**Hand-over after the visit to the pallet-warehouse integrator**

They fit out existing pallet warehouses and want a driverless reach truck to sell with their own traffic software, because night-shift drivers can't be found. We would build 200 a year.

**Work**
- 2,000 kg, with its centre 600 mm from the fork face.
- Pallets of 800 x 1,200 mm (EN 13698-1) and 1,000 x 1,200 mm, taken from the narrow end. The truck's legs must not have to enter the rack.
- Forks down to floor pallets and up to 5.2 m.
- Under a 3.2 m mezzanine it must serve a beam at 1.5 m.
- Laden, at least 1.3 m/s driving and 0.25 m/s lifting.
- Two shifts a day, with top-up charging. One person must be able to change a battery in the hall without a crane.

**Site**
- Aisles are 3.2 m between stored loads, with 200 mm manoeuvring clearance included.
- Doors are 3.2 m high. The truck may be 1.45 m wide.
- The floor slab allows 4.0 t for the empty truck.
- Dry, level concrete, 5 to 40 °C.
- Charging plates already lie on the floor: 48 V, 150 A, with sprung contacts that rise to 65 mm.
- Navigation reflectors hang on the racks between 2.4 and 2.8 m.

**People**
Pickers walk in the same aisles. The truck must meet ISO 3691-4, and ISO 22915 for stability. Anyone beside it must be able to stop it.

**Money**
The factory cost should stay under €48,000 a truck, and all tooling for the model under €40,000. They buy in lots of ten to twenty and expect changes between lots, so nothing should tie us to one shape for years.

The designer's answer:

## What the aisle and the rack demand

The model's pieces weigh 3.84 t. With oil, chains, hoses and cables the empty truck is estimated at 3.9 t, so 5.9 t moves when laden. Two cases govern:

- **Full reach.** The load's centre is 797 mm ahead of the load axle. The truck's own centre of mass must then lie at least 2,000 x 797 / 3,900 = 409 mm behind that axle. Where it lies with the mast out isn't shown yet, and has to be worked out before release. At the tipping limit all 5.9 t stands on the two load wheels, 28.9 kN each.
- **Turning.** With the steered wheel at 90 degrees, the truck turns about the middle of its load axle. The rear corner sweeps 1,801 mm. A drawn-back 1,000 mm pallet sweeps √(677² + 500²) = 842 mm. With 200 mm clearance, the aisle needed is 2,843 mm.

## Where the load goes

| Question | Chosen | Rejected, and why |
|---|---|---|
| How the forks reach | Whole mast rolls 720 mm between the legs | Scissors on the fork carriage: each 100 mm of folded depth carries the drawn-back load further out and adds about 80 mm to the aisle, and their weight rides at 5 m |
| Leg opening | 880 mm, for 800 mm pallets | 1,080 mm, for 1,000 mm pallets: the truck would be 1,506 mm wide |
| Mast | Three frames with free lift | Two frames without free lift: even if only 2.9 m high when closed, it stands 3.6 m high with the forks at 1.5 m |
| Covers | Vacuum formed | Injection moulded: a mould for a cover as wide as the truck would break the tooling limit |

Wide pallets can't pass between the legs, so they are picked ahead of them and carried above them. That sets the stroke. At 720 mm the fork faces stand 10 mm past the wheel guards; at 600 mm they would stop 110 mm short.

The battery lies across the truck behind the mast. The drive wheel, pump and tank sit behind it. A 50 mm floor plate adds low ballast; the 4.0 t limit leaves little room for a separate counterweight.

## Three frames, two lifts

A central 70 mm ram lifts the carriage 2,300 mm inside the closed mast. Two side rams then lift the middle frame 1,700 mm, and chains lift the inner frame twice as far. The fork tops go from 55 to 55 + 2,300 + 3,400 = 5,755 mm.

The load alone puts 19.6 x 873 / 355 / 2 = 24 kN on each carriage roller. The rails are plain S355. Contact pressure is estimated at 680 to 735 MPa, so track wear must be tested. Hardened rails would cost more.

Each side ram has 2,255 mm of bare 50 mm plunger at full lift. Pinned at both ends it would buckle at π²EI/L² = 125 kN. It carries about 27 kN. That leaves a factor of 4.6, where about 3.5 is usual for cylinders. A 40 mm rod on a 50 mm piston would need the same oil flow, but buckle at 125 x (40/50)⁴ = 51 kN, a factor of only 1.9. The plungers' barrels are 66 mm thick and stand 2 mm clear of the outer frame's tie.

## What each axis needs and gets

Moving masses are estimates.

| Axis | Needed | Rated |
|---|---|---|
| Drive | Rolling 1.16 kN + 0.5 m/s² 2.95 kN, at 171.5 mm: 705 N·m | 690 N·m, and 1,600 N·m for the few seconds of starting off; 20:1 gearbox |
| Steer, standing | 25 kN x 0.5 x 35 mm = 438 N·m | 450 N·m; 70:1 gearhead and 70/17 gears |
| Reach | 3.7 t, rolling and 0.5 m/s²: 2.6 kN | 12.5 kN |
| Free lift | 2,355 kg: 23 kN | 30 kN |
| Mast lift | 54 kN on two rams | 62 kN |
| Tilt | 39 kN x 420 mm = 16 kN·m | 25 kN·m |
| Side shift | (20 + 2 x 50) kN x 0.15 = 18 kN | 25 kN |

The rams need 37 to 38 l/min for 0.32 m/s at the forks. At 137 bar that is 8.6 kW of oil power, so a 14 kW pump motor leaves room for losses.

A four-point slewing ring carries the drive unit. The mast hangs on two 40 mm pins, and two thrust screws take the push at its foot. The side shift slides on greased bronze.

## Pieces and processes for 200 a year

| Family | Material | Process and what it asks |
|---|---|---|
| Floor, deck, sides, ties | S355 | Laser or flame cut, welded; flat outlines |
| Legs and mast rails | S355 sections | Sawn and drilled; the legs are also recessed for the axles' heads |
| Column, boom, sensor head | S235 | Tube sawn, sheet folded |
| Rear cover, top hood | ABS, 5 and 3 mm | Vacuum formed; draft, round corners, trimmed holes |
| Wheel hubs | Ductile iron | Cast, then turned; 4 degree draft |
| Steering gears, pins, load axles | 42CrMo4 | Turned; gears hobbed |
| Chain sheaves, hose pulleys | C45, acetal | Turned |
| Slides and tilt bushes | Phosphor bronze | Machined |

The cost aim keeps machining to seats that need it. The deck's slewing-ring recess is cut after welding, so weld distortion doesn't tilt the drive unit.

Motors, gearbox, cylinders, rollers, chains, battery, controllers and scanners are bought. So are the forks, each rated 1,250 kg at 600 mm.

## Power, people and hoses

The 300 Ah lithium battery takes the site's 150 A at half its capacity per hour. It weighs 330 kg and rolls out sideways on ten cam followers. At 2 % rolling resistance that takes 65 N.

Four laser scanners, contact edges and four stop buttons feed a two-channel safety controller. The truck may exceed creep speed only with the mast home and closed and the forks below 500 mm.

Two 540 mm arms fold under the deck and carry hoses and cables across the reach. In the mast, lines run over pulleys beside the chain sheaves. The hoses turn on the chains' radius, so they don't slip in their grooves.

## Assembly and service

1. Weld the frames, machine the deck's seats, then paint.
2. Fit the drive, pump, tank and controls.
3. Fit the load wheels and roll in the reach carriage.
4. Nest the mast frames with rams, chains and carriage; lower the mast into the reach carriage, push in its pins and shim it.
5. Hang the fork carrier, then fit the sensor head, lines, battery and covers.

The side rams' base screws come out through holes in the reach floor with the mast in place. Chain adjusters take up 3 % stretch.

## Check against the brief

| Target | Verdict |
|---|---|
| 2,000 kg at 600 mm | Forks and the other axes rated for it. Steering has only 3 % in hand on an assumed friction of 0.5, so its torque must be measured on the site's floor; structure and stability to be tested |
| Both pallets, legs outside the rack | 10 mm to spare as drawn with the forks level; build tolerances and play have still to be set against it. Tilted 1 degree down, nothing is left, so the controller must keep the forks level there. Fork spacing is changed by hand, so one setting must serve both pallets; to be tried on the wide one |
| Forks to floor pallets and 5.2 m | Met: 55 to 5,755 mm |
| 1.5 m beam under 3.2 m | Missed for want of a sure lift limit. The truck itself fits: mast 2,905 mm; backrest 2,805 mm with the forks at 1.7 m, the pallet lifted clear. Above 2,095 mm fork height the backrest passes 3.2 m, and a load taller than the backrest does so sooner, so the safety controller must limit the lift under the mezzanine to suit the tallest load; how it knows for certain that it is there has to be worked out |
| 1.3 m/s driving, 0.25 m/s lifting | Designed for 1.5 and 0.32; to be tested |
| Two shifts | Energy per shift and charging time to be worked out from the site's duty, then tested |
| Battery change by one person | Missed until we supply two roller trolleys, 533 mm high and not part of the truck: one takes the old battery, the other brings the new. Their design has to be worked out: each must hook on to the truck and hold its battery at the sides and end. The change is then to be tested |
| Aisle 3.2 m | Met: 2,843 mm |
| Doors 3.2 m, width 1.45 m | Met: 2,905 and 1,306 mm |
| Empty mass 4.0 t | 3.9 t estimated, which leaves only 0.1 t; to be weighed |
| Dry hall, 5 to 40 °C | Cooling at 40 °C to be tested |
| Floor charging plates | 48 V, 150 A shoe under the floor plate, its contacts 55 mm above the floor; docking to be tested |
| Reflectors at 2.4 to 2.8 m | Lidar stands at 2,558 to 2,676 mm, but the mast shadows part of its forward view; to be tested |
| ISO 3691-4, ISO 22915 | To be tested |
| Stop from beside the truck | Buttons on both sides of body and mast; function to be tested |
| Their traffic software | Computer and radio are aboard; the interface has to be agreed with them |
| Cost and tooling | Not costed, which must be done before release; cut plate, plain rails and vacuum-formed covers serve them. Cut outlines can change between lots; cover moulds and wheel patterns would have to be altered |

One further trade-off: between the legs only 25 mm of side shift is free each way, and 20 mm where the carrier passes the leg switch, so the controller must centre the forks before they come down.

I haven't yet put the lift limit or the two trolleys into the model below. Both hold up its release, as do the costing and the centre of mass with the mast out. The mass in its spec still stands at 3.6 t and must be raised to 3.9 t.

design.py (build123d, millimetres) builds the pieces and their assembly, and ends with product, the parts list, where each made piece names the folder of its shop programs. Its other words: bodies: what moves as one, the first standing still; joins: how the copies of a body hold; joints: a tree, each at 0 in the pose drawn; stops: copies that meet at the end of a range; loops: pins that close a linkage; couples: gears, screws, belts and cables; rolls: how it runs on the floor; cables: drawn only; order: each copy with the way it comes from, and how far; show: about six seconds of the product at work; along: threaded on before the wire is fixed; carries: the load of its use; yearly: how many are made in a year; spec: the ratings, loads, sizes and flows of such a product; drives: what moves each axis; tools: tool points with their payload; unit: two parts of one bought reducer or screw. Part 1 of 7:

FILE: design.py
"""Driverless 2 t reach truck. x points to the forks, z up; the mast is drawn back and the forks stand 1145 high."""
import functools
import math

from build123d import *


# Wheels and legs
AXLE_X, LOAD_D, LOAD_W, LOAD_RIM_D, BAND_T = 1775, 300, 100, 230, 5
RIM_T, CAST_DRAFT, CAST_R, LOAD_BOSS_D, LOAD_WEB_T = 14, 4, 6, 124, 24  # of the cast wheels
AXLE_Z, AXLE_D, AXLE_SHAFT_D, AXLE_HEAD_T = LOAD_D / 2, 40, 39.99, 8
AXLE_HEAD_D, AXLE_SCREWS_PCD, ARCH_PAD = 104, 80, (80, 60, 200)
WHEEL_BEARING = (40, 90, 23)  # 6308-2RS
SPACER_W, AXLE_NOSE_D, AXLE_END_GAP = 7, 20, 0.5
WHEEL_SHIM = (50, 40.1, 1)  # one each side, picked to fill the welded fork once the wheel is in
TYRE_GRIP = 0.2  # the steel bands of the tyres are pressed on with this interference
LEG_SECTION = (160, 60, 20)  # channel: depth, flange, wall; the outer mast rail is the same
LEG_X0, LEG_X1, LEG_Y = 405, 1865, 500
LEG_FIXTURE_HOLES = [(x, z) for x in (620, 1560) for z in (-40, 40)]  # hold the channel on the mill and in the welding fixture
LEG_IN, LEG_TOP = LEG_Y - LEG_SECTION[1], AXLE_Z + LEG_SECTION[0] / 2
CAP_X0, CAP_X1, CAP_Z, CAP_T, CAP_R = 440, 1648, 288, 10, 16
WALL_T, ARCH_R, ARCH_T, GUARD_R, GUARD_Y, GUARD_Z = 15, 180, 15, 187, 626, 75
TRACK_Y = (LEG_Y + WALL_T + GUARD_Y) / 2
AXLE_HEAD_Y = LEG_Y - LEG_SECTION[2] + AXLE_HEAD_T
AXLE_SHAFT_L, WHEEL_STACK = GUARD_Y - AXLE_END_GAP - AXLE_HEAD_Y, GUARD_Y - TRACK_Y - WHEEL_SHIM[2]
SLEEVE_L = 2 * (WHEEL_STACK - SPACER_W - WHEEL_BEARING[2])  # between a wheel's bearings

# Body frame
FLOOR_Z, FLOOR_T, FLOOR_REAR, FLOOR_FRONT, WHEEL_WELL_D = 85, 50, 40, 530, 430
FLOOR_TOP = FLOOR_Z + FLOOR_T
SIDE_Y, SIDE_T, SIDE_Z = 605, 15, 180
BODY_Y, BODY_FRONT, BODY_TOP = SIDE_Y + SIDE_T, 775, 1510
DECK_Z, DECK_T, WEB_Y, WEB_T = 470, 30, 335, 40
DECK_TOP = DECK_Z + DECK_T
BULKHEAD_X, BULKHEAD_T, BULKHEAD_TOP, FRONT_T = 420, 20, 1400, 25
FRONT_X, TOWER_X, TOWER_T, TRAY_Z, TRAY_T = BODY_FRONT - FRONT_T, 655, 15, 1240, 6
HATCH_X0, HATCH_X1, HATCH_TOP = 440, 662, 1230
FOOT_AT, FOOT_D, FOOT_Z = (350, 560), 50, 20
BULKHEAD_NOTCH = (130, 40)  # half width and height: the bulkhead and its welds stop short of the slewing ring's seat and bolts
BUMPER_T, BUMPER_R, BUMPER_JOINT = 25, 14, 320
BUMPER_WALL, CONTACT_D, BUMPER_FOOT = 3, 8, 19  # of the hollow safety edges: wall, contact chamber, half width of the foot
EDGE_RAIL_T, EDGE_RAIL_BASE, EDGE_RAIL_WALL, EDGE_RAIL_MOUTH = 8, 4, 2, 18  # the C rails that hold them, with the half width between the lips
SIDE_BUMPER_XS, REAR_BUMPER_YS, REAR_BUMPER_X = (380, 760, 1140, 1520), (-360, -130, 130, 360), 270  # the rails' screws

# Covers
COVER_T, COVER_Y, COVER_Z, COVER_DRAFT = 5, 625, 185, 1.5
COVER_REAR, COVER_BOW, COVER_CORNER = 28, 3000, 130  # the plan: rearmost point, radius of the rear, radius of the corners
COVER_SWEEP, COVER_SWEEP_Z = 3700, 430  # the rear leans in on this radius
COVER_FRONT, COVER_TOP, COVER_SLOPE, COVER_EDGE_R = 650, 1496, 5, 26
COVER_EDGE = [(445, COVER_Z - 20), (445, 345, 25), (266, 472, 60), (276, 720, 900), (303, 944, 900), (360, 1212, 40), (COVER_FRONT, 1335, 30), (COVER_FRONT, 1600)]
SCOOPS = [[(0, 1372), (538, 1422, 20), (538, 1364, 20), (0, 1121)], [(0, 269), (381, 269, 20), (381, 317, 20), (288, 381, 20), (0, 381)]]
SCOOP_Y, SCOOP_SLOPE, SCOOP_R = 609, 22, 40  # their floors at x = 0, their flanks and blends
COVER_SCREWS, COVER_WASHER = [(627, 1400), (301, 1040), (427, 288)], (18, 6.4, 1.6)
VENT_Z, VENT_D, VENT_RADII, VENT_W, VENT_TURN = 755, 34, (52, 96), 14, 40
NOTCH_W, NOTCH_H = 40, 32
STOP_AT = (460, 1382)
HOOD_T, HOOD_Y, HOOD_DRAFT, HOOD_R, HOOD_GAP = 3, 480, 6, 22, 0.5
HOOD_PROFILE = [(-396, 0), (-109, 0), (-133, 246), (-217, 246)]  # along and above the cover's top, from its front edge
HOOD_SCREWS, HOOD_SCREW_Z, HOOD_FOOT, BRACKET_T = (-290, -190), 20, 30, 5
ROUTER_AT, ROUTER_HOLES, ROUTER_LEAD = (-230, 0), [(0, -80), (0, 80)], (-230, 150)

# Battery
BATTERY_X0, BATTERY_X1, BATTERY_Y, BATTERY_TOP = 445, 657, 602, 1200
RAIL_XS, RAIL_W, RAIL_H, RAIL_BOLT_YS = (466, 636), 40, 30, (-390, -130, 130, 390)
FOLLOWER_D, FOLLOWER_W, FOLLOWER_Z, FOLLOWER_YS = 26, 12, DECK_TOP + 20, range(-520, 521, 260)  # the battery rolls out on them
BATTERY_X, BATTERY_Z, LOCK_Y, LOCK_TOP = (BATTERY_X0 + BATTERY_X1) / 2, FOLLOWER_Z + FOLLOWER_D / 2, BATTERY_Y + 0.5, 547
END_PANEL_T, END_PANEL_SCREWS = 3, [(-46, 568), (46, 568)]
SERVICE_T, SERVICE_ZS, SERVICE_SCREW_X, SERVICE_PORT_D, SERVICE_PORT_Z = 2, (972, 1046), 40, 40, 998
SERVICE_SCREWS = [(s * SERVICE_SCREW_X, z) for z in SERVICE_ZS for s in (-1, 1)]
PLUG_PANEL_SCREWS = END_PANEL_SCREWS + SERVICE_SCREWS[:2]
HANDLE_Z, HANDLE_PITCH = 1080, 100
PLUG_AT, PLUG_POCKET, PLUG_LEAD_Y = (495, 400, 1075), (560, 150), 568  # at the far end: the socket, the pocket's front and height, the leads
GUIDE_ZS, GUIDE_T, GUIDE_X, GUIDE_GROOVE = (600, 1000), 10, 650, (12, 3)  # the grooves' depth and play

# Drive and steering
DRIVE_X, DRIVE_D, DRIVE_W, DRIVE_RIM_D = 280, 343, 140, 270
DRIVE_Z = DRIVE_D / 2
MODULE, RING_TEETH, PINION_TEETH, BACKLASH, GEAR_Z, GEAR_W = 4, 70, 17, 0.2, 385, 30
STEER_Y = -MODULE * (RING_TEETH + PINION_TEETH) / 2
SLEW_Z, SLEW_OUTER_PCD, SLEW_INNER_PCD, GEARBOX_SPIGOT = GEAR_Z + GEAR_W, 276, 200, 120
SLEW_D, SLEW_RECESS_D, SLEW_BORE, SLEW_PILOT_H = 300, 300.2, 160, 3
LAY_Y, HUB_FACE_Y, WHEEL_DISC_T, WHEEL_PCD, WHEEL_PILOT, WHEEL_BOSS_D = 115, 20, 15, 90, 50, 124
HELICAL_RATIO, BEVEL_RATIO = 2.5, 8
MOTOR_SPIGOT, MOTOR_PCD, MOTOR_H, BRAKE_PCD, BRAKE_H, ENCODER_PCD = 130, 215, 320, 145, 55, 70
STEER_NOSE, STEER_PCD, STEER_SHAFT, KEY = 44, 92, 25, (8, 7, 25)
KEYWAY_R = STEER_SHAFT / 2 + 3.3  # DIN 6885

# Hydraulic supply
PUMP_AT, PUMP_MOUNT_PITCH, PUMP_PLATE_T, MOUNT_H, PUMP_MOTOR_PCD, PUMP_BOLT_PITCH = (290, -470), 200, 10, 30, 165, 96
PUMP_Z = DECK_TOP + MOUNT_H + PUMP_PLATE_T
TANK_AT, TANK_SECTION, TANK_H, TANK_PLATE_T = (305, 415), (200, 300, 5, 12), 420, 20
TANK_HOLES, FILTER_AT, BREATHER_AT, FILTER_PCD = [(x, y) for x in (-80, 80) for y in (-163, 163)], (0, -70), (0, 80), 100
FILTER_BOWL_L, RETURN_TUBE, RETURN_DEPTH = 190, (32, 28), 360  # the filter's outlet tube ends this far under the lid
SUCTION_PORT, BREATHER_PORT, SUCTION_Z = 33, 22, 445  # ISO 6149 ports, M33 x 2 and M22 x 1.5
TANK_TOP = DECK_TOP + TANK_H + 2 * TANK_PLATE_T
VALVE_AT, VALVE_HOLES = (-245, 930), [(x, y) for x in (-95, 95) for y in (-45, 45)]
HOSE_SLOT, DECK_LEAD, WEB_LEAD = (365, -285), (150, 270), (230, 320)
DECK_LEAD_D, WEB_LEAD_D, TRAY_LEAD_D, TRAY_LEAD_Y, LEAD_D = 70, 80, 30, 540, 14
MANIFOLD_AT, GAUGE_PORT, LOWERING_COIL = (-230, 250), 38, 68
LIFT_PORT_Z, FREE_PORT_H, OIL_WAY_D = 148, 15, 8  # the lift cylinders are fed through their bases, under the pistons

# Electrics
PANEL_T, PANEL_Y, PANEL_Z0, PANEL_Z1 = 10, 490, 1080, 1390
PANEL_X = BULKHEAD_X - PANEL_T
PANEL_SCREWS = [(y, z) for y in (15 - PANEL_Y, 0, PANEL_Y - 15) for z in (PANEL_Z0 + 15, PANEL_Z1 - 15)]
INVERTERS_AT, INVERTER_HOLES = [(-350, 1255), (-120, 1255)], [(x, y) for x in (-88, 88) for y in (-103, 103)]
INVERTER_SIZE, SINK_H, FAN_AT, FAN_SIZE, FAN_BORE, FAN_PITCH, FAN_GUARD_T = (200, 230, 75), 42, (455, 1370), (120, 25), 114, 105, 3
STEER_DRIVER_AT, STEER_DRIVER_HOLES = (90, 1295), [(x, y) for x in (-55, 55) for y in (-65, 65)]
CONVERTER_AT, CONVERTER_HOLES = (330, 1300), [(x, y) for x in (-90, 90) for y in (-50, 50)]
CONTACTOR_AT, FUSE_AT, MINUS_BAR_AT, TWO_HOLES = (70, 1135), (270, 1135), (420, 1135), [(-48, 0), (48, 0)]
BRANCH_FUSES_AT, CHARGE_FUSE_AT, CHARGE_CONTACTOR_AT, HORN_AT = [(240, 1195), (380, 1195)], (200, 775), (190, 890), (-480, 1000)
COMPUTER_AT, COMPUTER_HOLES = (550, -280), [(x, y) for x in (-60, 60) for y in (-130, 130)]
SAFETY_AT, SAFETY_HOLES = (550, 30), [(0, -85), (0, 85)]
BOARD_AT, BOARD_SIZE, BOARD_HOLES, STANDOFF_H = (550, 320), (100, 160, 1.6), [(x, y) for x in (-44, 44) for y in (-74, 0, 74)], 10
SCANNER_AT, CHARGER_AT, REACH_SENSOR_AT = (180, 490), (440, -290), (490, -215)
SMALL_HOLES = [(-30, 0), (30, 0)]
UNIT_FLANGE = 5

# Lamps and sensors on the outside
MARKER_AT, MARKER_HOLES = (718, 1088), [(0, -45), (0, 45)]
LEG_SCANNER_AT, LEG_SWITCH_AT, LEG_SWITCH_T = (1907, 470), (1552, 248), 5
LEG_SCANNER_HOLES, SCANNER_BRACKET_T, SCANNER_BRACKET_XS = [(-25, 0), (25, 0)], 10, (1820, 1850)
CLIP_X, CLIP_ZS, CLIP_H, CLIP_FOOT = 858, (1196, 1307), 6.5, 14
MAST_STOP_AT, MAST_STOP_HOLES = (978, 1405), [(x, y) for x in (-16, 16) for y in (-58, 58)]
LOAD_SENSOR_AT, LOAD_SENSOR_HOLES = (1082, 498), [(0, -42), (0, 42)]

# Column, boom and sensor head
COLUMN_X, COLUMN_SECTION, COLUMN_BASE_T, KNEE_Z, BOOM_RISE = 710, (100, 200, 5, 10), 12, 1938, 33
COLUMN_Z, COLUMN_BOLTS = BODY_TOP + COLUMN_BASE_T, [(COLUMN_X + x, y) for x in (-30, 20) for y in (-128, 128)]
HEAD_X0, HEAD_X1, HEAD_Y, HEAD_Z0, HEAD_Z1, HEAD_R = 240, 480, 520, 2062, 2180, 45
HEAD_FRONT_T, HEAD_END_T, ROOF_T, HEAD_LID_T = 6, 10, 4, 2
HEAD_LID_SCREWS = [(x, s * (HEAD_Y - HEAD_END_T / 2)) for s in (-1, 1) for x in (280, 440)]
SHELF_X0, SHELF_X1, SHELF_Z, SHELF_W, SHELF_T = 362, 484, 2115, 92, 5
BEACON_AT, BEACON_HOLES, AERIAL_AT = (444, 562), [(-22, 0), (22, 0)], (380, 562)
POST_X, POST_SECTION, POST_TOP = 396, (60, 60, 3, 6), 2470
LIDAR_X, LIDAR_PLATE, LIDAR_PILLAR_H, LIDAR_PCD = 382, (140, 130, 6), 76, 70
LIDAR_PLATE_X, LIDAR_PILLARS = 370, [(x, y) for x in (-60, 60) for y in (-55, 55)]
LIDAR_Z = POST_TOP + 2 * LIDAR_PLATE[2] + LIDAR_PILLAR_H
ARM_T, REAR_CAMERA_AT, REAR_CAMERA_TILT, SPOT_AT, SPOT_TILT, ARM_HOLES = 10, (52, 2140), 25, (240, 1945), 35, [(-14, 0), (14, 0)]
SCREEN_AT, SCREEN_TILT, SCREEN_Y, SCREEN_BRACKET_T, SCREEN_HOLES = (598, 1862), 18, 82, 6, [(8, -45), (8, 45)]
GLAND_AT = (682, 1772)
LIDAR_LEAD_D, LIDAR_LEAD_Z, LIDAR_PLUG = 25, 2438, (68, 0, -24)  # the lead leaves the post and passes in front of both plates to an angled plug
HEAD_LEAD_D, HEAD_LEAD_Y, HEAD_LEAD_Z = 18, -30, HEAD_Z0 + 30
END_LEAD_D, END_LEAD_AT, KEY_SWITCH_AT = 20, (408, HEAD_Z0 + 22), (733, 1620)

# Rollers: combined ones, whose side roller runs on the web, carry the reach, the middle frame and the carriage; the inner frame has narrow ones, which bear 14.4 kN each
# Shims of 0.5 to 2 behind them set the side play after welding
NARROW_ROLLER, ROLLER, SHIM = (45, 119.5, 29), (45, 119.5, 38), (55, 45.1, 1)
ROLLER_PLAY, SIDE_ROLLER_D, SIDE_ROLLER_PROUD, STUB_SPIGOT, STUB_SEAT = 0.3, 16, 1.7, (40, 12), 26
SHORT_STUB_D, STUB_BEVEL = 55, 8  # the inner frame's stubs fill their holes in the web, and are welded in a bevel under the roller
ROLLER_ROOM, NARROW_ROOM = SHIM[2] + ROLLER[2] + SIDE_ROLLER_PROUD + ROLLER_PLAY, SHIM[2] + NARROW_ROLLER[2] + ROLLER_PLAY

# Reach carriage
REACH_STROKE, REACH_Y, REACH_T, REACH_Z, REACH_FLOOR_T, REACH_TOP = 720, 402, 30, 70, 25, 912  # the stroke brings the forks' heels past the wheel guards
REACH_ROLLER_XS, REACH_WALL_X, REACH_WALL_T, REACH_WALL_TOP = (470, 1080), 750, 25, 460
REACH_RAM_X, REACH_RAM_Y, REACH_RAM_Z, TRUNNION_X, REACH_EYE_X = 62, 255, 172, 490, 888
TRUNNION_D, TRUNNION_Y, TRUNNION_T, TRUNNION_BOLT_PITCH, REACH_PIN_D, REACH_LUG_Y, REACH_LUG_T = 25, 36, 25, 48, 20, 10, 15
REACH_RAM_BOLTS = [(TRUNNION_X + t * TRUNNION_BOLT_PITCH / 2, REACH_RAM_Y + s * (TRUNNION_Y + TRUNNION_T / 2)) for s in (-1, 1) for t in (-1, 1)]
MAST_PIN_D, MAST_PIN_KEEPER, MAST_BOLT_AT, MAST_CAP_XS = 40, 27.5, (1026, 412), (885, 1030)
MAST_PIN_AT, MAST_SHIM_T, MAST_CAP_T, MAST_CAP_PEAK, GUSSET_T = (968, 861), 2.5, 35, (984, 1045), 6
THRUST_SCREWS = [(-150, 117), (150, 117)]  # the mast hangs on its two pins, and the load presses its foot against these
LEDGE_AT, LEDGE_SLOPE, LEDGE = (880, 452), 13, (50, 12, 175)
FLOOR_HUB_AT, MAST_SWITCH_AT, HOME_SWITCH_AT, SWITCH_GAP, KEY_HOLE_D = (1040, 0), (865, -150), (0, 800), 6, 36

# Hose guide: two arms that fold under the deck and carry the lines across the reach
GUIDE_PIVOT_XS, GUIDE_PIVOT_Y, GUIDE_ELBOW_Y, HOSE_ARM_T, GUIDE_PIN = (545, 705), -230, 304, 15, (16, 25, 12)
GUIDE_BUSH_D, GUIDE_FLANGE_T, HANGER_OFFSET, HANGER_YS, HANGER_HOLES = 20, 3, 15, (-100, 175), [(-16, 0), (16, 0)]
GUIDE_STEP, GUIDE_ELBOW_X = GUIDE_PIN[1] - GUIDE_FLANGE_T, sum(GUIDE_PIVOT_XS) / 2
HOSE_ARM_ZS, HANGER_XS = (DECK_Z - GUIDE_STEP, DECK_Z - 2 * GUIDE_STEP), (GUIDE_PIVOT_XS[0] + HANGER_OFFSET, GUIDE_PIVOT_XS[1] - HANGER_OFFSET)

# Mast
OUTER_X, OUTER_Y, OUTER_Z, OUTER_TOP, MAST_SIDE_T, MAST_SIDE_TOP, MAST_FOOT_T = 1000, 389.5, 130, 2320, 10, 2000, 30
NEST_X, NEST_Z, NEST_TOP, NEST_GAP, INNER_GAP = OUTER_X, 140, 2905, 5, 7  # the middle and inner frames
MIDDLE_SECTION, INNER_SECTION = (150, 40, 15), (150, 50, 15)
NEST_REAR = NEST_X - MIDDLE_SECTION[0] / 2
MIDDLE_Y = OUTER_Y - LEG_SECTION[1] - NEST_GAP - MIDDLE_SECTION[1]
INNER_Y = MIDDLE_Y - MIDDLE_SECTION[1] - INNER_GAP
MIDDLE_ROLLER_ZS, INNER_ROLLER_ZS = (200, 570), (300, 1000)
SHORT_STUB = INNER_GAP + MIDDLE_SECTION[1] - MIDDLE_SECTION[2] - NARROW_ROOM
PLATE_STUB = LEG_Y - LEG_SECTION[2] - REACH_Y - REACH_T - ROLLER_ROOM
LONG_STUB = OUTER_Y - LEG_SECTION[2] - MIDDLE_Y - MIDDLE_SECTION[2] - ROLLER_ROOM
BRACKET_PLATE_T, BEAM_AT, BEAM_SECTION, CHAIN_LUG_Z, TIE_T = 25, (710, 2224), (70, 100, 8, 14), 2200, 25
OUTER_TIE_X, OUTER_TIE_T = 805, 20
MAST_FOOT_X = OUTER_TIE_X - 3
MAST_STROKE, FREE_LIFT, LIFTED = 1700, 2300, 1090  # forks from 55 to 5755; LIFTED is how far they stand up as drawn
LIFT_RAM_AT, LIFT_BARREL_D, CLAMP_Z, CLAMP_T, CLAMP_BOLT_PITCH = (860, 344.5), 66, 1793, 50, 30
SOCKET_Z, ROD_SOCKET, HOLDER_Z, HOLDER_TOP, CHEEK_T, HEAD_TIE_Z = 2535, (30, 40), 2670, 2858, 20, 2865
CHEEK_Y = MIDDLE_Y + MIDDLE_SECTION[1] - CHEEK_T
MAIN_SHEAVE_AT = (830, 2785)
MIDDLE_FOOT_Z, INNER_FOOT_Z, INNER_FOOT_T, INNER_TIE_Z, INNER_TIE_Y = 208, 240, 30, 1365, 205
INNER_TIE_X, INNER_TIE_T, TIE_BARREL_GAP, COLLAR_THREAD_L = 826, 40, 2, 22  # the tie is thick because its ends are narrow, to pass the main hose pulleys
TIE_SLIT_W = 6  # the torch enters the tie's hose windows from the rear edge, through slits that no hose or cable can pass
FREE_RAM_X, FREE_BARREL_D, RAM_HEAD, FREE_SHEAVE_Z = 915, 90, (80, 100, 138), 1615 + LIFTED / 2
RAM_HEAD_Z, RAM_SOCKET, COLLAR_BOLTS = FREE_SHEAVE_Z - 60, (45, 30), [(-72, -24), (-72, 24)]
COLLAR_T, COLLAR_SHIM_T = 40, 4  # with the base bolted down, the packs are picked in steps of 0.25 to fill the gap over the welded tie
COLLAR_Z = INNER_TIE_Z + INNER_TIE_T + COLLAR_SHIM_T
CHAIN_GUARD_T, CHAIN_GUARD_BOLTS = 8, [(0, -25), (0, 25)]

# Sheaves: distances are from the face that carries the axle
SHEAVE_BEARING, SHEAVE_SHOULDER = (40, 80, 30.2), 7  # 3208-2RS
SHEAVE_D, SHEAVE_TREAD_D, SHEAVE_Z0, SHEAVE_Z1, PULLEY_Z1, PULLEY_PCD = 148, 110, 3, 41, 93.5, 91
# Thermoplastic mast hose, SAE 100R18: DN5 for tilt and side shift (least bend radius 25), DN10 for the free lift (51)
CHAIN_D, CHAIN_Z, HOSE_D, FEED_D, HOSE_ZS = 18, 22, 11, 17, (49.75, 64.25, 81.75)
CHAIN_GROOVE, HOSE_GROOVES = (SHEAVE_Z0 + 4, SHEAVE_Z1 - 4), [(z - d / 2 - 0.25, z + d / 2 + 0.25) for z, d in zip(HOSE_ZS, (HOSE_D, HOSE_D, FEED_D))]
CHAIN_R, ANCHOR_H = (SHEAVE_TREAD_D + CHAIN_D) / 2, 60
ANCHOR_STUD, ADJUSTER_STUD, MAIN_TAKE_UP, FREE_TAKE_UP = 64, 190, 100, 55  # the dead ends can be drawn in by 3 % of their chains' lengths
HOSE_FLOORS = [CHAIN_R - d / 2 for d in (HOSE_D, HOSE_D, FEED_D)]  # the hoses run on the chains' radius
MAIN_CHAIN_Y, FREE_CHAIN_Y = CHEEK_Y - CHAIN_Z, RAM_HEAD[1] / 2 + CHAIN_Z

# Fork carriage, tilt frame and carrier, as drawn
CARRIAGE_T, CARRIAGE_ROLLER_ZS, CARRIAGE_TIE_X, CARRIAGE_TIE_T, ANCHOR_LUG_Z = 25, (1285, 1640), 1010, 30, 1345
CARRIAGE_Y = INNER_Y - INNER_SECTION[2] - ROLLER_ROOM - PLATE_STUB - CARRIAGE_T
CARRIAGE_STOP_X, CARRIAGE_STOP_GAP = 958, 10  # at the top of the free lift the sides' shoulders stand this far under the inner head's noses
CARRIAGE_STOP_Z = NEST_TOP - TIE_T - CARRIAGE_STOP_GAP - (FREE_LIFT - LIFTED)
TILT_AT, TILT_SHAFT_D, BUSH_D, BUSH_FLANGE_T, TILT_UP, TILT_DOWN = (1050, 1735), 35, 42, 3, 4, 1
TILT_RAM_Z, TILT_PIN_X, TILT_PIN_D, TILT_EAR_Y, TILT_EAR_T, TILT_EAR_H = 1315, 1087, 25, 20.5, 20, 64
TILT_EYE_D, TILT_EYE_BUSH = 40, (28, 40)  # the rod's eye and its PTFE bush, which bears 39 MPa under the rated load
TILT_PIN_Y, TILT_PIN_HEAD_T, TILT_PIN_SHANK, END_FLOAT = TILT_EAR_Y + TILT_EAR_T, 4, TILT_PIN_D - 0.04, 0.5
TILT_PIN_L = 2 * TILT_PIN_Y + END_FLOAT
TILT_TRUNNION_X, TILT_TRUNNION_BUSH, TILT_BLOCK_Y, TILT_BLOCK_T, TILT_BLOCK_H, TILT_BLOCK_FOOT = 1025, (34, 30), 48, 20, 58, 18
TILT_RAM_BOLTS = [(s * (TILT_BLOCK_Y + TILT_BLOCK_T / 2), z) for s in (-1, 1) for z in (-47, 47)]
TILT_X, TILT_T, TILT_Y, TILT_Z0, TILT_Z1, TILT_LUG_T = 1110, 40, 390, 1273, 1600, 30
TILT_LUG_Y, TILT_SENSOR_AT = CARRIAGE_Y - BUSH_FLANGE_T - 0.5 - TILT_LUG_T, (0, 1555)
TRACK_CUT, TRACK_H, SHIFT_TRACK_Y = 1, 45, 149  # the milled tracks behind the tilt frame's milled top edge
PAD_T, PAD_Z, PAD_H, PAD_SCREW_Z, PAD_SCREW_YS, PAD_WEAR = 12, 1300, 50, 1313, range(-350, 351, 140), 1
GREASE_YS, GREASE_Z, GROOVE_DEPTH, NIPPLE_WELL = (-55, 55), 1290, 1.5, (16, 14)
BAR_X, BAR_T, BAR_H, BAR_Y = TILT_X + TILT_T + PAD_T, 50, 100, 415
BAR_Z0, BAR_SPAN, LIP_W, LIP_H = 1257, 407, 16, 13  # ISO 2328 class 2B
BAR_Z1, BAR_FACE = BAR_Z0 + BAR_SPAN, BAR_X + BAR_T
NOTCH_YS, PIN_NOTCH = [s * y for s in (-1, 1) for y in (200, 250, 300)], (10.6, 10)
HOOK_Y, HOOK_W, HOOK_X, HOOK_BEVEL, HOOK_R, LINER_T, LINER_SCREW_PITCH = 200, 140, 1087, 8, 3, 12, 90
KEEPER_Y, KEEPER_W, KEEPER_PLAY, KEEPER_BOLT_PITCH, KEEPER_BOLT_X = 96, 50, 3, 26, 1178
SHIFT, SHIFT_RAM_X, SHIFT_RAM_Z, SHIFT_ANCHOR_Y, CENTRE_POST = 50, 1180, 1475, -290, (18, 60)
SHIFT_PIVOT_D, SHIFT_BALL, SHIFT_PORTS = 40, (25, 35.5, 20), (26, 158)  # the cylinder's pivot in the tilt frame, the GE25 ball in its rod's eye, its ports
SHIFT_PIN_D, SHIFT_PIN_L, SHIFT_PIN_FLANGE, SHIFT_PIN_PCD = 36, 48, (66, 8), 52
SLACK_SWITCH_Z, SLACK_SWITCH_L, CARRIAGE_HUB_Z = 1515, 35, 1396
HEIGHT_ENCODER_AT, HEIGHT_ENCODER_HOLES, WIRE_OUTLET = (-53, 1645), [(-35, -99), (25, -99)], (-45, -75, 22)
WIRE_AT, WIRE_EYE_H = (CARRIAGE_TIE_X + CARRIAGE_TIE_T + WIRE_OUTLET[2], HEIGHT_ENCODER_AT[0] + WIRE_OUTLET[0]), 31
FORK_CAMERA_Z, FORK_CAMERA_HOLES = 1400, [(0, -28), (0, 28)]
HUB_Z, HUB_HOLES, PALLET_SENSOR_ZS = 1535, [(0, -20), (0, 20)], (1290, 1330)
FORK_L, FORK_W, FORK_T, FORK_Z, FORK_TOP, FORK_PLAY = 1200, 100, 40, 55 + LIFTED, 1700, 0.8
FORK_Y = 150  # locked in the inner notches, for the openings of a Euro pallet (EN 13698-1, 72.5 to 300 from its middle)
BACKREST_X0, BACKREST_X1, BACKREST_T, BACKREST_Z, BACKREST_TOP = 1155, 1235, 10, 1860, 2240
BACKREST_BOLT_X, BACKREST_BOLT_ZS, SLAT_YS, BACKREST_BAR_W = 1185, (1535, 1625), range(-280, 281, 140), 40

# Standard fasteners, metric coarse. Screws are class 10.9 or better; they and the nuts go in with medium-strength threadlocker
PITCH = {3: 0.5, 4: 0.7, 5: 0.8, 6: 1, 8: 1.25, 10: 1.5, 12: 1.75, 16: 2, 20: 2.5}
FINE_PITCH = {8: 1, 10: 1, 12: 1.5, 20: 1.5, 22: 1.5, 33: 2}
CLEAR = {3: 3.4, 4: 4.5, 5: 5.5, 6: 6.6, 8: 9, 10: 11, 12: 13.5, 16: 17.5, 20: 22}
CAP_HEAD = {3: 5.5, 4: 7, 5: 8.5, 6: 10, 8: 13, 10: 16, 12: 18, 16: 24}
NUT = {8: (13, 6.8), 16: (24, 14.8)}
SHOULDER_SCREWS = {16: (24, 11, 18), 20: (30, 14, 22)}  # the head's diameter and height, the thread's length

PX, NX, PY, NY, UP, DOWN = (1, 0, 0), (-1, 0, 0), (0, 1, 0), (0, -1, 0), (0, 0, 1), (0, 0, -1)
BOTH = (-1, 1)  # the near side, then the far side
CUT = Mode.SUBTRACT


# ---------------------------------------------------------------- features and places
def sin(angle):
    return math.sin(math.radians(angle))


def cos(angle):
    return math.cos(math.radians(angle))


def tan(angle):
    return math.tan(math.radians(angle))


def at(point, way=UP, x=None):
    """The place at a point, with the piece's z along way."""
    way = Vector(way)
    x = x or (PY if abs(way.X) > 0.9 else Vector(PX) - way * way.X)
    return Location(Plane(point, x_dir=x, z_dir=way))


def side(y):
    """For a plate drawn in x and z; its thickness runs from y toward -y."""
    return at((0, y, 0), NY)


def sides(y, thickness):
    return [side(-y), side(y + thickness)]


def across(x):
    """For a plate drawn in y and z; its thickness runs forward from x."""
    return at((x, 0, 0), PX)


def level(z):
    return Pos(0, 0, z)


def flipped(z, thickness):
    """For a level plate drawn on the far side: turned over for the near side, then as drawn."""
    return [level(z + thickness) * Rot(180, 0, 0), level(z)]


def upright(x, y, z, turn=0):
    """On each side of the truck, standing, the piece's y toward the centre line."""
    return [Pos(x, s * y, z) * Rot(0, 0, turn + 90 + 90 * s) for s in BOTH]


def outward(x, y, z):
    """On each side of the truck, facing out."""
    return [at((x, s * y, z), (0, s, 0)) for s in BOTH]


def facing_back(x, y, z):
    return at((x, y, z), NX, NY)


def spots(places, points, z=0):
    """A pattern of places on each of some pieces."""
    return [place * Pos(x, y, z) for place in places for x, y in points]


def beneath(places, points, z=0):
    """The same, facing the other way."""
    return [place * Rot(180, 0, 0) for place in spots(places, points, z)]


def circle(diameter, count, start=0, centre=(0, 0)):
    return [(centre[0] + diameter / 2 * cos(start + 360 * k / count), centre[1] + diameter / 2 * sin(start + 360 * k / count)) for k in range(count)]


def square(pitch):
    return [(x * pitch / 2, y * pitch / 2) for x in BOTH for y in BOTH]


def moved(points, centre, turn=0):
    return [(centre[0] + x * cos(turn) - y * sin(turn), centre[1] + x * sin(turn) + y * cos(turn)) for x, y in points]


def symmetric(half):
    """An outline from its half on +y."""
    return [(x, -y, *r) for x, y, *r in half if y] + half[::-1]


def outline(points, plane=Plane.XY):
    """A sketch through corners (x, y) or (x, y, radius)."""
    area = sum(a[0] * b[1] - b[0] * a[1] for a, b in zip(points, [*points[1:], points[0]]))
    with BuildSketch(plane) as sketch:
        Polygon(*[p[:2] for p in points[::1 if area > 0 else -1]], align=None)
        for x, y, *radius in points:
            if radius:
                fillet(sketch.vertices().sort_by_distance((x, y, 0))[0], radius[0])
    return sketch.sketch


def rectangle(x0, x1, y0, y1, radius=0, plane=Plane.XY):
    return outline([(x, y, radius) if radius else (x, y) for x, y in ((x0, y0), (x1, y0), (x1, y1), (x0, y1))], plane)


def block(x0, x1, y0, y1, z0, z1, radius=0, mode=Mode.ADD):
    extrude(rectangle(x0, x1, y0, y1, radius, Plane.XY.offset(z0)), z1 - z0, mode=mode)


def boss(diameter, start, way, length, mode=Mode.ADD):
    with Locations(at(start, way)):
        Cylinder(diameter / 2, length, align=(Align.CENTER, Align.CENTER, Align.MIN), mode=mode)


def drill(diameter, start, way, depth):
    boss(diameter, start, way, depth, CUT)


def bosses(diameter, points, z0, z1, mode=Mode.ADD):
    with Locations(*[(x, y, z0) for x, y in points]):
        Cylinder(diameter / 2, z1 - z0, align=(Align.CENTER, Align.CENTER, Align.MIN), mode=mode)


def holes(diameter, points, z0=-1, z1=200):
    bosses(diameter, points, z0, z1, CUT)


def countersink(size, places, sunk=0):
    """For ISO 10642 heads; the places' z points out of the face."""
    with Locations(*places):
        Cone(CLEAR[size] / 2, 1.12 * size + sunk, 1.12 * size + sunk - CLEAR[size] / 2, align=(Align.CENTER, Align.CENTER, Align.MAX), mode=CUT)


def turned(profile, mode=Mode.ADD):
    """A solid about z from corners (radius, z)."""
    revolve(outline(profile, Plane.XZ), Axis.Z, mode=mode)


def channel(section, length):
    """Along z, its back on y = 0 and its flanges toward +y."""
    depth, flange, wall = section
    block(-depth / 2, depth / 2, 0, flange, 0, length)
    block(wall - depth / 2, depth / 2 - wall, wall, flange, 0, length, mode=CUT)


def hollow_section(section, z0, z1):
    width, height, wall, radius = section
    block(-width / 2, width / 2, -height / 2, height / 2, z0, z1, radius)
    block(wall - width / 2, width / 2 - wall, wall - height / 2, height / 2 - wall, z0, z1, radius - wall, CUT)


def flat_bar(width, height, length):
    block(-width / 2, width / 2, -height / 2, height / 2, 0, length)


def folded(base, angle, radius, flange, thickness, width):
    """Sheet that lies on z = 0 from x = -base to 0, then bends up and runs on as a flange; it is centred on y."""
    centre = Vector(0, radius + thickness)
    out, on = Vector(sin(angle), -cos(angle)), Vector(cos(angle), sin(angle))
    with BuildSketch(Plane.XZ) as sketch:
        with BuildLine():
            for r in (radius, radius + thickness):
                Line((-base, centre.Y - r), (0, centre.Y - r))
                ThreePointArc((0, centre.Y - r), centre + Vector(sin(angle / 2), -cos(angle / 2)) * r, centre + out * r)
                Line(centre + out * r, centre + out * r + on * flange)
            Line((-base, 0), (-base, thickness))
            Line(centre + out * radius + on * flange, centre + out * (radius + thickness) + on * flange)
        make_face()
    extrude(sketch.sketch, width / 2, both=True)


def gear_outline(teeth):
    """Involute teeth, 20 degrees, the first on +x."""
    pitch = MODULE * teeth / 2
    base, tip, root = pitch * cos(20), pitch + MODULE, pitch - 1.25 * MODULE
    roll = lambda r: math.degrees(math.sqrt((r / base) ** 2 - 1) - math.acos(base / r))
    half = lambda r: 90 / teeth - math.degrees(BACKLASH / 2 / pitch) + roll(pitch) - roll(max(r, base))
    point = lambda r, angle: Vector(r * cos(angle), r * sin(angle))
    start = max(base, root + 0.35 * MODULE)
    radii = [start + (tip - start) * k / 4 for k in range(5)]
    foot = half(start) + math.degrees(0.22 * MODULE / root)
    edges = []
    for middle in (360 * k / teeth for k in range(teeth)):
        for s in BOTH:
            knee = point(root + 0.29 * MODULE, middle + s * half(start))
            edges += [Edge.make_line(point(root, middle + s * foot), knee), Edge.make_line(knee, point(start, middle + s * half(start))),
                      Edge.make_spline([point(r, middle + s * half(r)) for r in radii])]
        edges.append(Edge.make_three_point_arc(*[point(tip, middle + s * half(tip)) for s in (-1, 0, 1)]))
        edges.append(Edge.make_line(point(root, middle + foot), point(root, middle + 360 / teeth - foot)))
    face = Face(Wire(edges))
    return face if face.normal_at().Z > 0 else -face


def bowed_plan(rear, half_width, corner, front, inset=0, draft=0):
    """The plan of the truck's tail: a bow between two round corners, and sides that run to x = front."""
    radius, bow, y = corner - inset, COVER_BOW - inset, half_width - corner
    angle = math.degrees(math.asin(y / (COVER_BOW - corner)))
    x = rear + COVER_BOW - (COVER_BOW - corner) * cos(angle)
    rim = lambda a, s: (x - radius * cos(a), s * (y + radius * sin(a)))
    end = lambda s: (front, rim(90 - draft, s)[1] + s * (front - rim(90 - draft, s)[0]) * tan(draft))
    with BuildSketch() as sketch:
        with BuildLine():
            ThreePointArc(rim(angle, -1), (rear + COVER_BOW - bow, 0), rim(angle, 1))
            for s in BOTH:
                ThreePointArc(rim(angle, s), rim(45, s), rim(90 - draft, s))
            Polyline(rim(90 - draft, -1), end(-1), end(1), rim(90 - draft, 1))
        make_face()
    return sketch.sketch


def on_bow(y, z, proud=0):
    """A place on the floor plate's bowed edge, facing out."""
    angle = math.degrees(math.asin(y / COVER_BOW))
    return at((FLOOR_REAR + COVER_BOW - (COVER_BOW + proud) * cos(angle), (COVER_BOW + proud) * sin(angle), z), (-cos(angle), sin(angle), 0), UP)


def side_rail_screws(z, proud=0):
    return paired([p for x in SIDE_BUMPER_XS for p in outward(x, BODY_Y + proud, z)])


def rear_rail_screws(z, proud=0):
    return [on_bow(y, z, proud) for y in REAR_BUMPER_YS] + outward(REAR_BUMPER_X, BODY_Y + proud, z)


def paired(places):
    """Pairs of near and far places, sorted so that the near side comes first."""
    return places[::2] + places[1::2]


def axis_of(place):
    return tuple(Plane(place).z_dir)


# ---------------------------------------------------------------- frame
def make_floor_plate():
    """Thick plate that ties the legs together and keeps the weight low."""
    with BuildPart() as plate:
        extrude(bowed_plan(FLOOR_REAR, BODY_Y, COVER_CORNER, AXLE_X - ARCH_R), FLOOR_T)
        extrude(outline(symmetric([(FLOOR_FRONT, REACH_Y - 15, 10), (LEG_X0, REACH_Y - 15, 10), (LEG_X0, LEG_Y), (AXLE_X, LEG_Y)])), FLOOR_T, mode=CUT)
        holes(WHEEL_WELL_D, [(DRIVE_X, 0)])
        holes(CLEAR[12], REACH_RAM_BOLTS)
        holes(6, [p for s in BOTH for p in moved(TWO_HOLES, (SCANNER_AT[0], s * SCANNER_AT[1]), 90)] + moved(TWO_HOLES, CHARGER_AT))
        holes(64, [CHARGER_AT])
        holes(4, moved(SMALL_HOLES, REACH_SENSOR_AT, 90), FLOOR_T - 14)
        for place in side_rail_screws(FLOOR_T / 2) + rear_rail_screws(FLOOR_T / 2):
            drill(5, place * Vertex(0, 0, 1), -Vector(axis_of(place)), 17)
    return plate.part


def make_leg_channel():
    """The reach rollers run in it, and over the axle's sunk head."""
    depth, _, wall = LEG_SECTION
    with BuildPart() as leg:
        channel(LEG_SECTION, LEG_X1 - LEG_X0)
        drill(AXLE_D, (0, 0, AXLE_X - LEG_X0), PY, wall)
        drill(AXLE_HEAD_D + 1, (0, wall, AXLE_X - LEG_X0), NY, AXLE_HEAD_T)
        for z, x in circle(AXLE_SCREWS_PCD, 6, 30):
            drill(8, (x, 0, AXLE_X - LEG_X0 + z), PY, wall)
        for x, z in LEG_FIXTURE_HOLES:
            drill(CLEAR[8], (z, 0, x - LEG_X0), PY, wall)
        for x in SCANNER_BRACKET_XS:
            drill(8, (-depth / 2, LEG_Y - LEG_SCANNER_AT[1], x - LEG_X0), PX, depth)
    return leg.part


def make_scanner_bracket():
    """Holds a safety scanner in front of the leg's tip, inside the leg's faces."""
    points = [(x - LEG_SCANNER_AT[0], 0) for x in SCANNER_BRACKET_XS]
    with BuildPart() as bracket:
        block(points[0][0] - 14, 36, -27, 27, 0, SCANNER_BRACKET_T, 6)
        holes(CLEAR[8], points)
        holes(CLEAR[5], LEG_SCANNER_HOLES)
        holes(LEAD_D, [(0, 0)])
    return bracket.part


LEG_CAP_FOLD = (SIDE_Y - LEG_IN - CAP_R - CAP_T, 90, CAP_R, CAP_Z - LEG_TOP - CAP_R - CAP_T, CAP_T, CAP_X1 - CAP_X0)


def make_leg_cap():
    with BuildPart() as cap:
        folded(*LEG_CAP_FOLD)
        for x, _ in ARM_HOLES:
            drill(4, (CAP_R + CAP_T, (CAP_X0 + CAP_X1) / 2 - LEG_SWITCH_AT[0] - x, CAP_Z - LEG_SWITCH_AT[1]), NX, CAP_T)
        drill(9, (CAP_R + CAP_T, (CAP_X0 + CAP_X1) / 2 - LEG_SWITCH_AT[0], CAP_Z - LEG_SWITCH_AT[1]), NX, CAP_T)
    return cap.part


def make_wheel_wall():
    with BuildPart() as wall:
        extrude(arch_outline(ARCH_R, 5), WALL_T)
        holes(AXLE_D, [(0, 0)])
    return wall.part


def arch_outline(radius, corner):
    with BuildSketch() as sketch:
        Circle(radius)
        Rectangle(2 * radius, radius, align=(Align.CENTER, Align.MAX), mode=CUT)
        add(outline([(-radius, 0), (-radius, GUARD_Z - AXLE_Z, corner), (radius, GUARD_Z - AXLE_Z, corner), (radius, 0)]))
    return sketch.sketch


WHEEL_ARCH_FOLD = (AXLE_Z - FLOOR_Z, 180, ARCH_R - ARCH_T, AXLE_Z - FLOOR_Z, ARCH_T, GUARD_Y - LEG_Y - WALL_T)


def make_wheel_arch():
    with BuildPart() as arch:
        folded(*WHEEL_ARCH_FOLD)
    return arch.part


def make_arch_pad():
    """Stands on the wheel arch and keeps a low load off it."""
    length, width, top = ARCH_PAD
    with BuildPart() as pad:
        extrude(outline([(-length / 2, ARCH_R - 20), (length / 2, ARCH_R - 20), (length / 2, top, 5), (-length / 2, top, 5)]), width)
        holes(2 * ARCH_R, [(0, 0)])
    return pad.part


def make_wheel_guard():
    """Carries the axle's nose; its hole is reamed in line with the leg's after welding."""
    with BuildPart() as guard:
        extrude(arch_outline(GUARD_R, 12), WALL_T)
        holes(AXLE_NOSE_D, [(0, 0)])
    return guard.part


def make_side_plate():
    """From the tower down to the load wheel; its rear edge lies under the cover."""
    with BuildPart() as plate:
        extrude(outline([(412, SIDE_Z), (1700, SIDE_Z), (1700, 329), (1117, 386, 80), (BODY_FRONT, 574, 20), (BODY_FRONT, BODY_TOP, 8), (TOWER_X, BODY_TOP, 5), (TOWER_X, 1460),
                         (600, 1455, 10), (600, 1345, 10), (335, 1228, 20), (262, 944), (232, 700), (228, 425, 10), (285, 425), (412, 335)]), SIDE_T)
        holes(2 * ARCH_R, [(AXLE_X, AXLE_Z)])
        extrude(outline([(HATCH_X0, DECK_TOP), (HATCH_X1, DECK_TOP), (HATCH_X1, HATCH_TOP, 20), (HATCH_X0, HATCH_TOP, 20)]), SIDE_T, mode=CUT)
        holes(36, [(718, 1455)])  # lifting eye
        holes(6, COVER_SCREWS)
        holes(4, moved(MARKER_HOLES, MARKER_AT))
        holes(LEAD_D, [MARKER_AT])
    return plate.part


def make_deck_web():
    with BuildPart() as web:
        extrude(outline([(150, FLOOR_TOP), (400, FLOOR_TOP), (400, DECK_Z), (150, DECK_Z)]), WEB_T)
        holes(WEB_LEAD_D, [WEB_LEAD])
    return web.part


def make_deck():
    """Carries the drive unit, the pump, the tank and the battery. The seats and their bolt holes are cut once the frame is welded."""
    drive, steer = (DRIVE_X, 0), (DRIVE_X, STEER_Y)
    with BuildPart() as deck:
        extrude(outline(symmetric([(80, 250), (100, 500, 40), (150, SIDE_Y, 30), (FRONT_X, SIDE_Y)])), DECK_T)
        holes(MOTOR_SPIGOT, [drive])
        holes(SLEW_RECESS_D, [drive], 0, SLEW_PILOT_H)  # centres the slewing ring on the motor's seat
        holes(CLEAR[10], circle(SLEW_OUTER_PCD, 8, 22.5, drive))
        holes(10, circle(MOTOR_PCD, 4, 45, drive))
        holes(STEER_NOSE, [steer])
        holes(6, circle(STEER_PCD, 4, 0, steer))
        holes(140, [PUMP_AT])
        holes(8, moved(square(PUMP_MOUNT_PITCH), PUMP_AT) + moved(TANK_HOLES, TANK_AT))
        holes(110, [TANK_AT])
        block(HOSE_SLOT[0] - 45, HOSE_SLOT[0] + 45, HOSE_SLOT[1] - 45, HOSE_SLOT[1] + 55, 0, DECK_T, 15, CUT)
        holes(DECK_LEAD_D, [(DECK_LEAD[0], s * DECK_LEAD[1]) for s in BOTH])
        holes(8, [(x, y) for x in RAIL_XS for y in RAIL_BOLT_YS])
        holes(GUIDE_PIN[2], [(GUIDE_PIVOT_XS[0], GUIDE_PIVOT_Y)])
    return deck.part


def make_rear_bulkhead():
    with BuildPart() as wall:
        half = [(SIDE_Y, DECK_TOP), (SIDE_Y, 1260), (520, 1320), (520, BULKHEAD_TOP, 15)]
        extrude(outline(half + [(-y, *rest) for y, *rest in half[::-1]]), BULKHEAD_T)
        block(PLUG_LEAD_Y - 28, SIDE_Y + 20, PLUG_AT[2] - 45, PLUG_AT[2] + 45, 0, BULKHEAD_T, 15, CUT)
        block(-BULKHEAD_NOTCH[0], BULKHEAD_NOTCH[0], DECK_TOP - BULKHEAD_NOTCH[1], DECK_TOP + BULKHEAD_NOTCH[1], 0, BULKHEAD_T, 25, CUT)
        holes(8, PANEL_SCREWS + moved(VALVE_HOLES, VALVE_AT))
        holes(6, [p for centre in (HORN_AT, CHARGE_FUSE_AT, CHARGE_CONTACTOR_AT) for p in moved(TWO_HOLES, centre)])
    return wall.part


def make_front_bulkhead():
    with BuildPart() as wall:
        block(-SIDE_Y, SIDE_Y, DECK_Z, BODY_TOP - TOWER_T, 0, FRONT_T)
        for centre in [(s * FAN_AT[0], FAN_AT[1]) for s in BOTH]:  # the fans draw air up through the drive bay and blow it out here
            holes(FAN_BORE, [centre])
            holes(CLEAR[4], moved(square(FAN_PITCH), centre))
        holes(LEAD_D, [HOME_SWITCH_AT])
        holes(4, moved(SMALL_HOLES, HOME_SWITCH_AT), FRONT_T - 12)
    return wall.part


def make_equipment_tray():
    with BuildPart() as tray:
        block(BULKHEAD_X + BULKHEAD_T, FRONT_X, -SIDE_Y, SIDE_Y, 0, TRAY_T)
        holes(5, moved(COMPUTER_HOLES, COMPUTER_AT) + moved(SAFETY_HOLES, SAFETY_AT))
        holes(3, moved(BOARD_HOLES, BOARD_AT))
        holes(TRAY_LEAD_D, [(MARKER_AT[0], s * TRAY_LEAD_Y) for s in BOTH])
    return tray.part


def make_tower_top():
    with BuildPart() as top:
        block(TOWER_X, BODY_FRONT, -SIDE_Y, SIDE_Y, 0, TOWER_T)
        holes(10, COLUMN_BOLTS)
        block(COLUMN_X - 35, COLUMN_X + 25, -70, 70, 0, TOWER_T, 15, CUT)
    return top.part

def make_battery_rail():
    """Along z; y points down. The rollers are screwed into its inner side."""
    with BuildPart() as rail:
        flat_bar(RAIL_W, RAIL_H, 2 * LOCK_Y)
        drill(8, (0, 0, 0), UP, 22)
        drill(8, (0, 0, 2 * LOCK_Y), DOWN, 22)
        for y in FOLLOWER_YS:
            drill(10, (-RAIL_W / 2, DECK_TOP + RAIL_H / 2 - FOLLOWER_Z, LOCK_Y + y), PX, RAIL_W)
        for y in RAIL_BOLT_YS:
            drill(CLEAR[8], (0, -RAIL_H / 2, LOCK_Y + y), PY, RAIL_H)
        countersink(8, [at((0, -RAIL_H / 2, LOCK_Y + y), NY) for y in RAIL_BOLT_YS])
    return rail.part


def make_battery_guide():
    """Runs in a groove of the battery's front, so that it enters only one way round and can't slide forward when the truck brakes."""
    with BuildPart() as guide:
        extrude(outline(symmetric([(GUIDE_X, SIDE_Y - 50), (HATCH_X1 + 8, SIDE_Y), (FRONT_X, SIDE_Y)])), GUIDE_T)
        holes(END_LEAD_D, [(MARKER_AT[0], TRAY_LEAD_Y)])  # for the home switch's lead
    return guide.part


def make_stability_foot():
    """Meets the floor if the truck leans in a turn."""
    with BuildPart() as foot:
        turned([(0, 0), (FOOT_D / 2 - 5, 0), (FOOT_D / 2, 5), (FOOT_D / 2, FLOOR_Z - FOOT_Z), (0, FLOOR_Z - FOOT_Z)])
    return foot.part


def make_battery_lock():
    """Screwed across the sill, it keeps the battery from sliding out."""
    with BuildPart() as lock:
        block(HATCH_X0 + 2, HATCH_X1 - 2, DECK_TOP + 1, LOCK_TOP, 0, SIDE_T, 3)
        holes(CLEAR[8], [(x, DECK_TOP + RAIL_H / 2) for x in RAIL_XS])
    return lock.part


BATTERY_HALF = (BATTERY_X1 - BATTERY_X0) / 2
GUIDE_GROOVES = [(z - GUIDE_GROOVE[1], z + GUIDE_T + GUIDE_GROOVE[1]) for z in GUIDE_ZS]
POCKET_ZS = (PLUG_AT[2] - PLUG_POCKET[1] / 2, PLUG_AT[2] + PLUG_POCKET[1] / 2)


def end_panel():
    extrude(outline([(-BATTERY_HALF, LOCK_TOP + 3), (BATTERY_HALF, LOCK_TOP + 3), (BATTERY_HALF, HATCH_TOP - 6, 16), (-BATTERY_HALF, HATCH_TOP - 6, 16)]), END_PANEL_T)
    block(-56, 56, 1170, 1196, 0, END_PANEL_T, 12, CUT)


def make_battery_panel():
    with BuildPart() as panel:
        end_panel()
        block(-20, 20, 926, 938, 0, END_PANEL_T, 5, CUT)
        holes(SERVICE_PORT_D + 4, [(0, SERVICE_PORT_Z)])
        holes(CLEAR[6], END_PANEL_SCREWS + SERVICE_SCREWS + [(s * HANDLE_PITCH / 2, HANDLE_Z) for s in BOTH])
    return panel.part


def make_service_cover():
    with BuildPart() as cover:
        block(-SERVICE_SCREW_X - 10, SERVICE_SCREW_X + 10, SERVICE_ZS[0] - 10, SERVICE_ZS[1] + 10, 0, SERVICE_T, 5)
        holes(CLEAR[6], SERVICE_SCREWS)
        holes(SERVICE_PORT_D, [(0, SERVICE_PORT_Z)])
    return cover.part


def make_plug_panel():
    """Closes the battery's far end; x points to the rear. A hand reaches the plug through its notch"""
    with BuildPart() as panel:
        end_panel()
        block(BATTERY_X - PLUG_POCKET[0], BATTERY_HALF + 20, *POCKET_ZS, 0, END_PANEL_T, 12, CUT)
        for span in GUIDE_GROOVES:
            block(-BATTERY_HALF, GUIDE_GROOVE[0] - BATTERY_HALF, *span, 0, END_PANEL_T, mode=CUT)
        holes(CLEAR[6], PLUG_PANEL_SCREWS)
    return panel.part


# ---------------------------------------------------------------- wheels, drive and steering
def hub_recess(z):
    """The cast recess on one side of the load wheel's web, from the boss to the rim, drafted out to z."""
    boss, rim, web, taper = LOAD_BOSS_D / 2, LOAD_RIM_D / 2 - RIM_T, LOAD_WEB_T / 2, lambda z: (LOAD_W / 2 - z) * tan(CAST_DRAFT)
    return [(boss + taper(z), z), (boss + taper(web), web, CAST_R), (rim - taper(web), web, CAST_R), (rim - taper(z), z)]


def make_load_hub():
    rim, seat, half = LOAD_RIM_D / 2 + TYRE_GRIP / 2, WHEEL_BEARING[1] / 2 - 0.01, LOAD_W / 2
    face = [(seat - 5, SLEEVE_L / 2), (seat, SLEEVE_L / 2), (seat, half - 1), (seat + 1, half), *hub_recess(half), (rim - 1, half), (rim, half - 1)]
    with BuildPart() as hub:
        turned(face + [(r, -z, *radius) for r, z, *radius in face[::-1]])
    return hub.part


AXLE_L = AXLE_SHAFT_L + WALL_T
AXLE_PROFILE = [(0, -AXLE_HEAD_T), (AXLE_HEAD_D / 2 - 0.5, -AXLE_HEAD_T), (AXLE_HEAD_D / 2, 0.5 - AXLE_HEAD_T), (AXLE_HEAD_D / 2, 0),
                (AXLE_SHAFT_D / 2, 0), (AXLE_SHAFT_D / 2, AXLE_SHAFT_L - 1), (AXLE_SHAFT_D / 2 - 1, AXLE_SHAFT_L),
                (AXLE_NOSE_D / 2 - 0.03, AXLE_SHAFT_L), (AXLE_NOSE_D / 2 - 0.03, AXLE_L - 1), (AXLE_NOSE_D / 2 - 1.03, AXLE_L), (0, AXLE_L)]


def make_load_axle():
    points = circle(AXLE_SCREWS_PCD, 6, 30)
    with BuildPart() as axle:
        turned(AXLE_PROFILE)
        drill(10, (0, 0, AXLE_L), DOWN, 22)
        holes(CLEAR[8], points, -AXLE_HEAD_T, 0)
        countersink(8, [at((x, y, -AXLE_HEAD_T), DOWN) for x, y in points])
    return axle.part


def make_wheel_spacer(length=SPACER_W):
    with BuildPart() as ring:
        turned([(AXLE_D / 2 + 0.1, 0), (26, 0), (26, length), (AXLE_D / 2 + 0.1, length)])
    return ring.part


def make_wheel_sleeve():
    return make_wheel_spacer(SLEEVE_L)
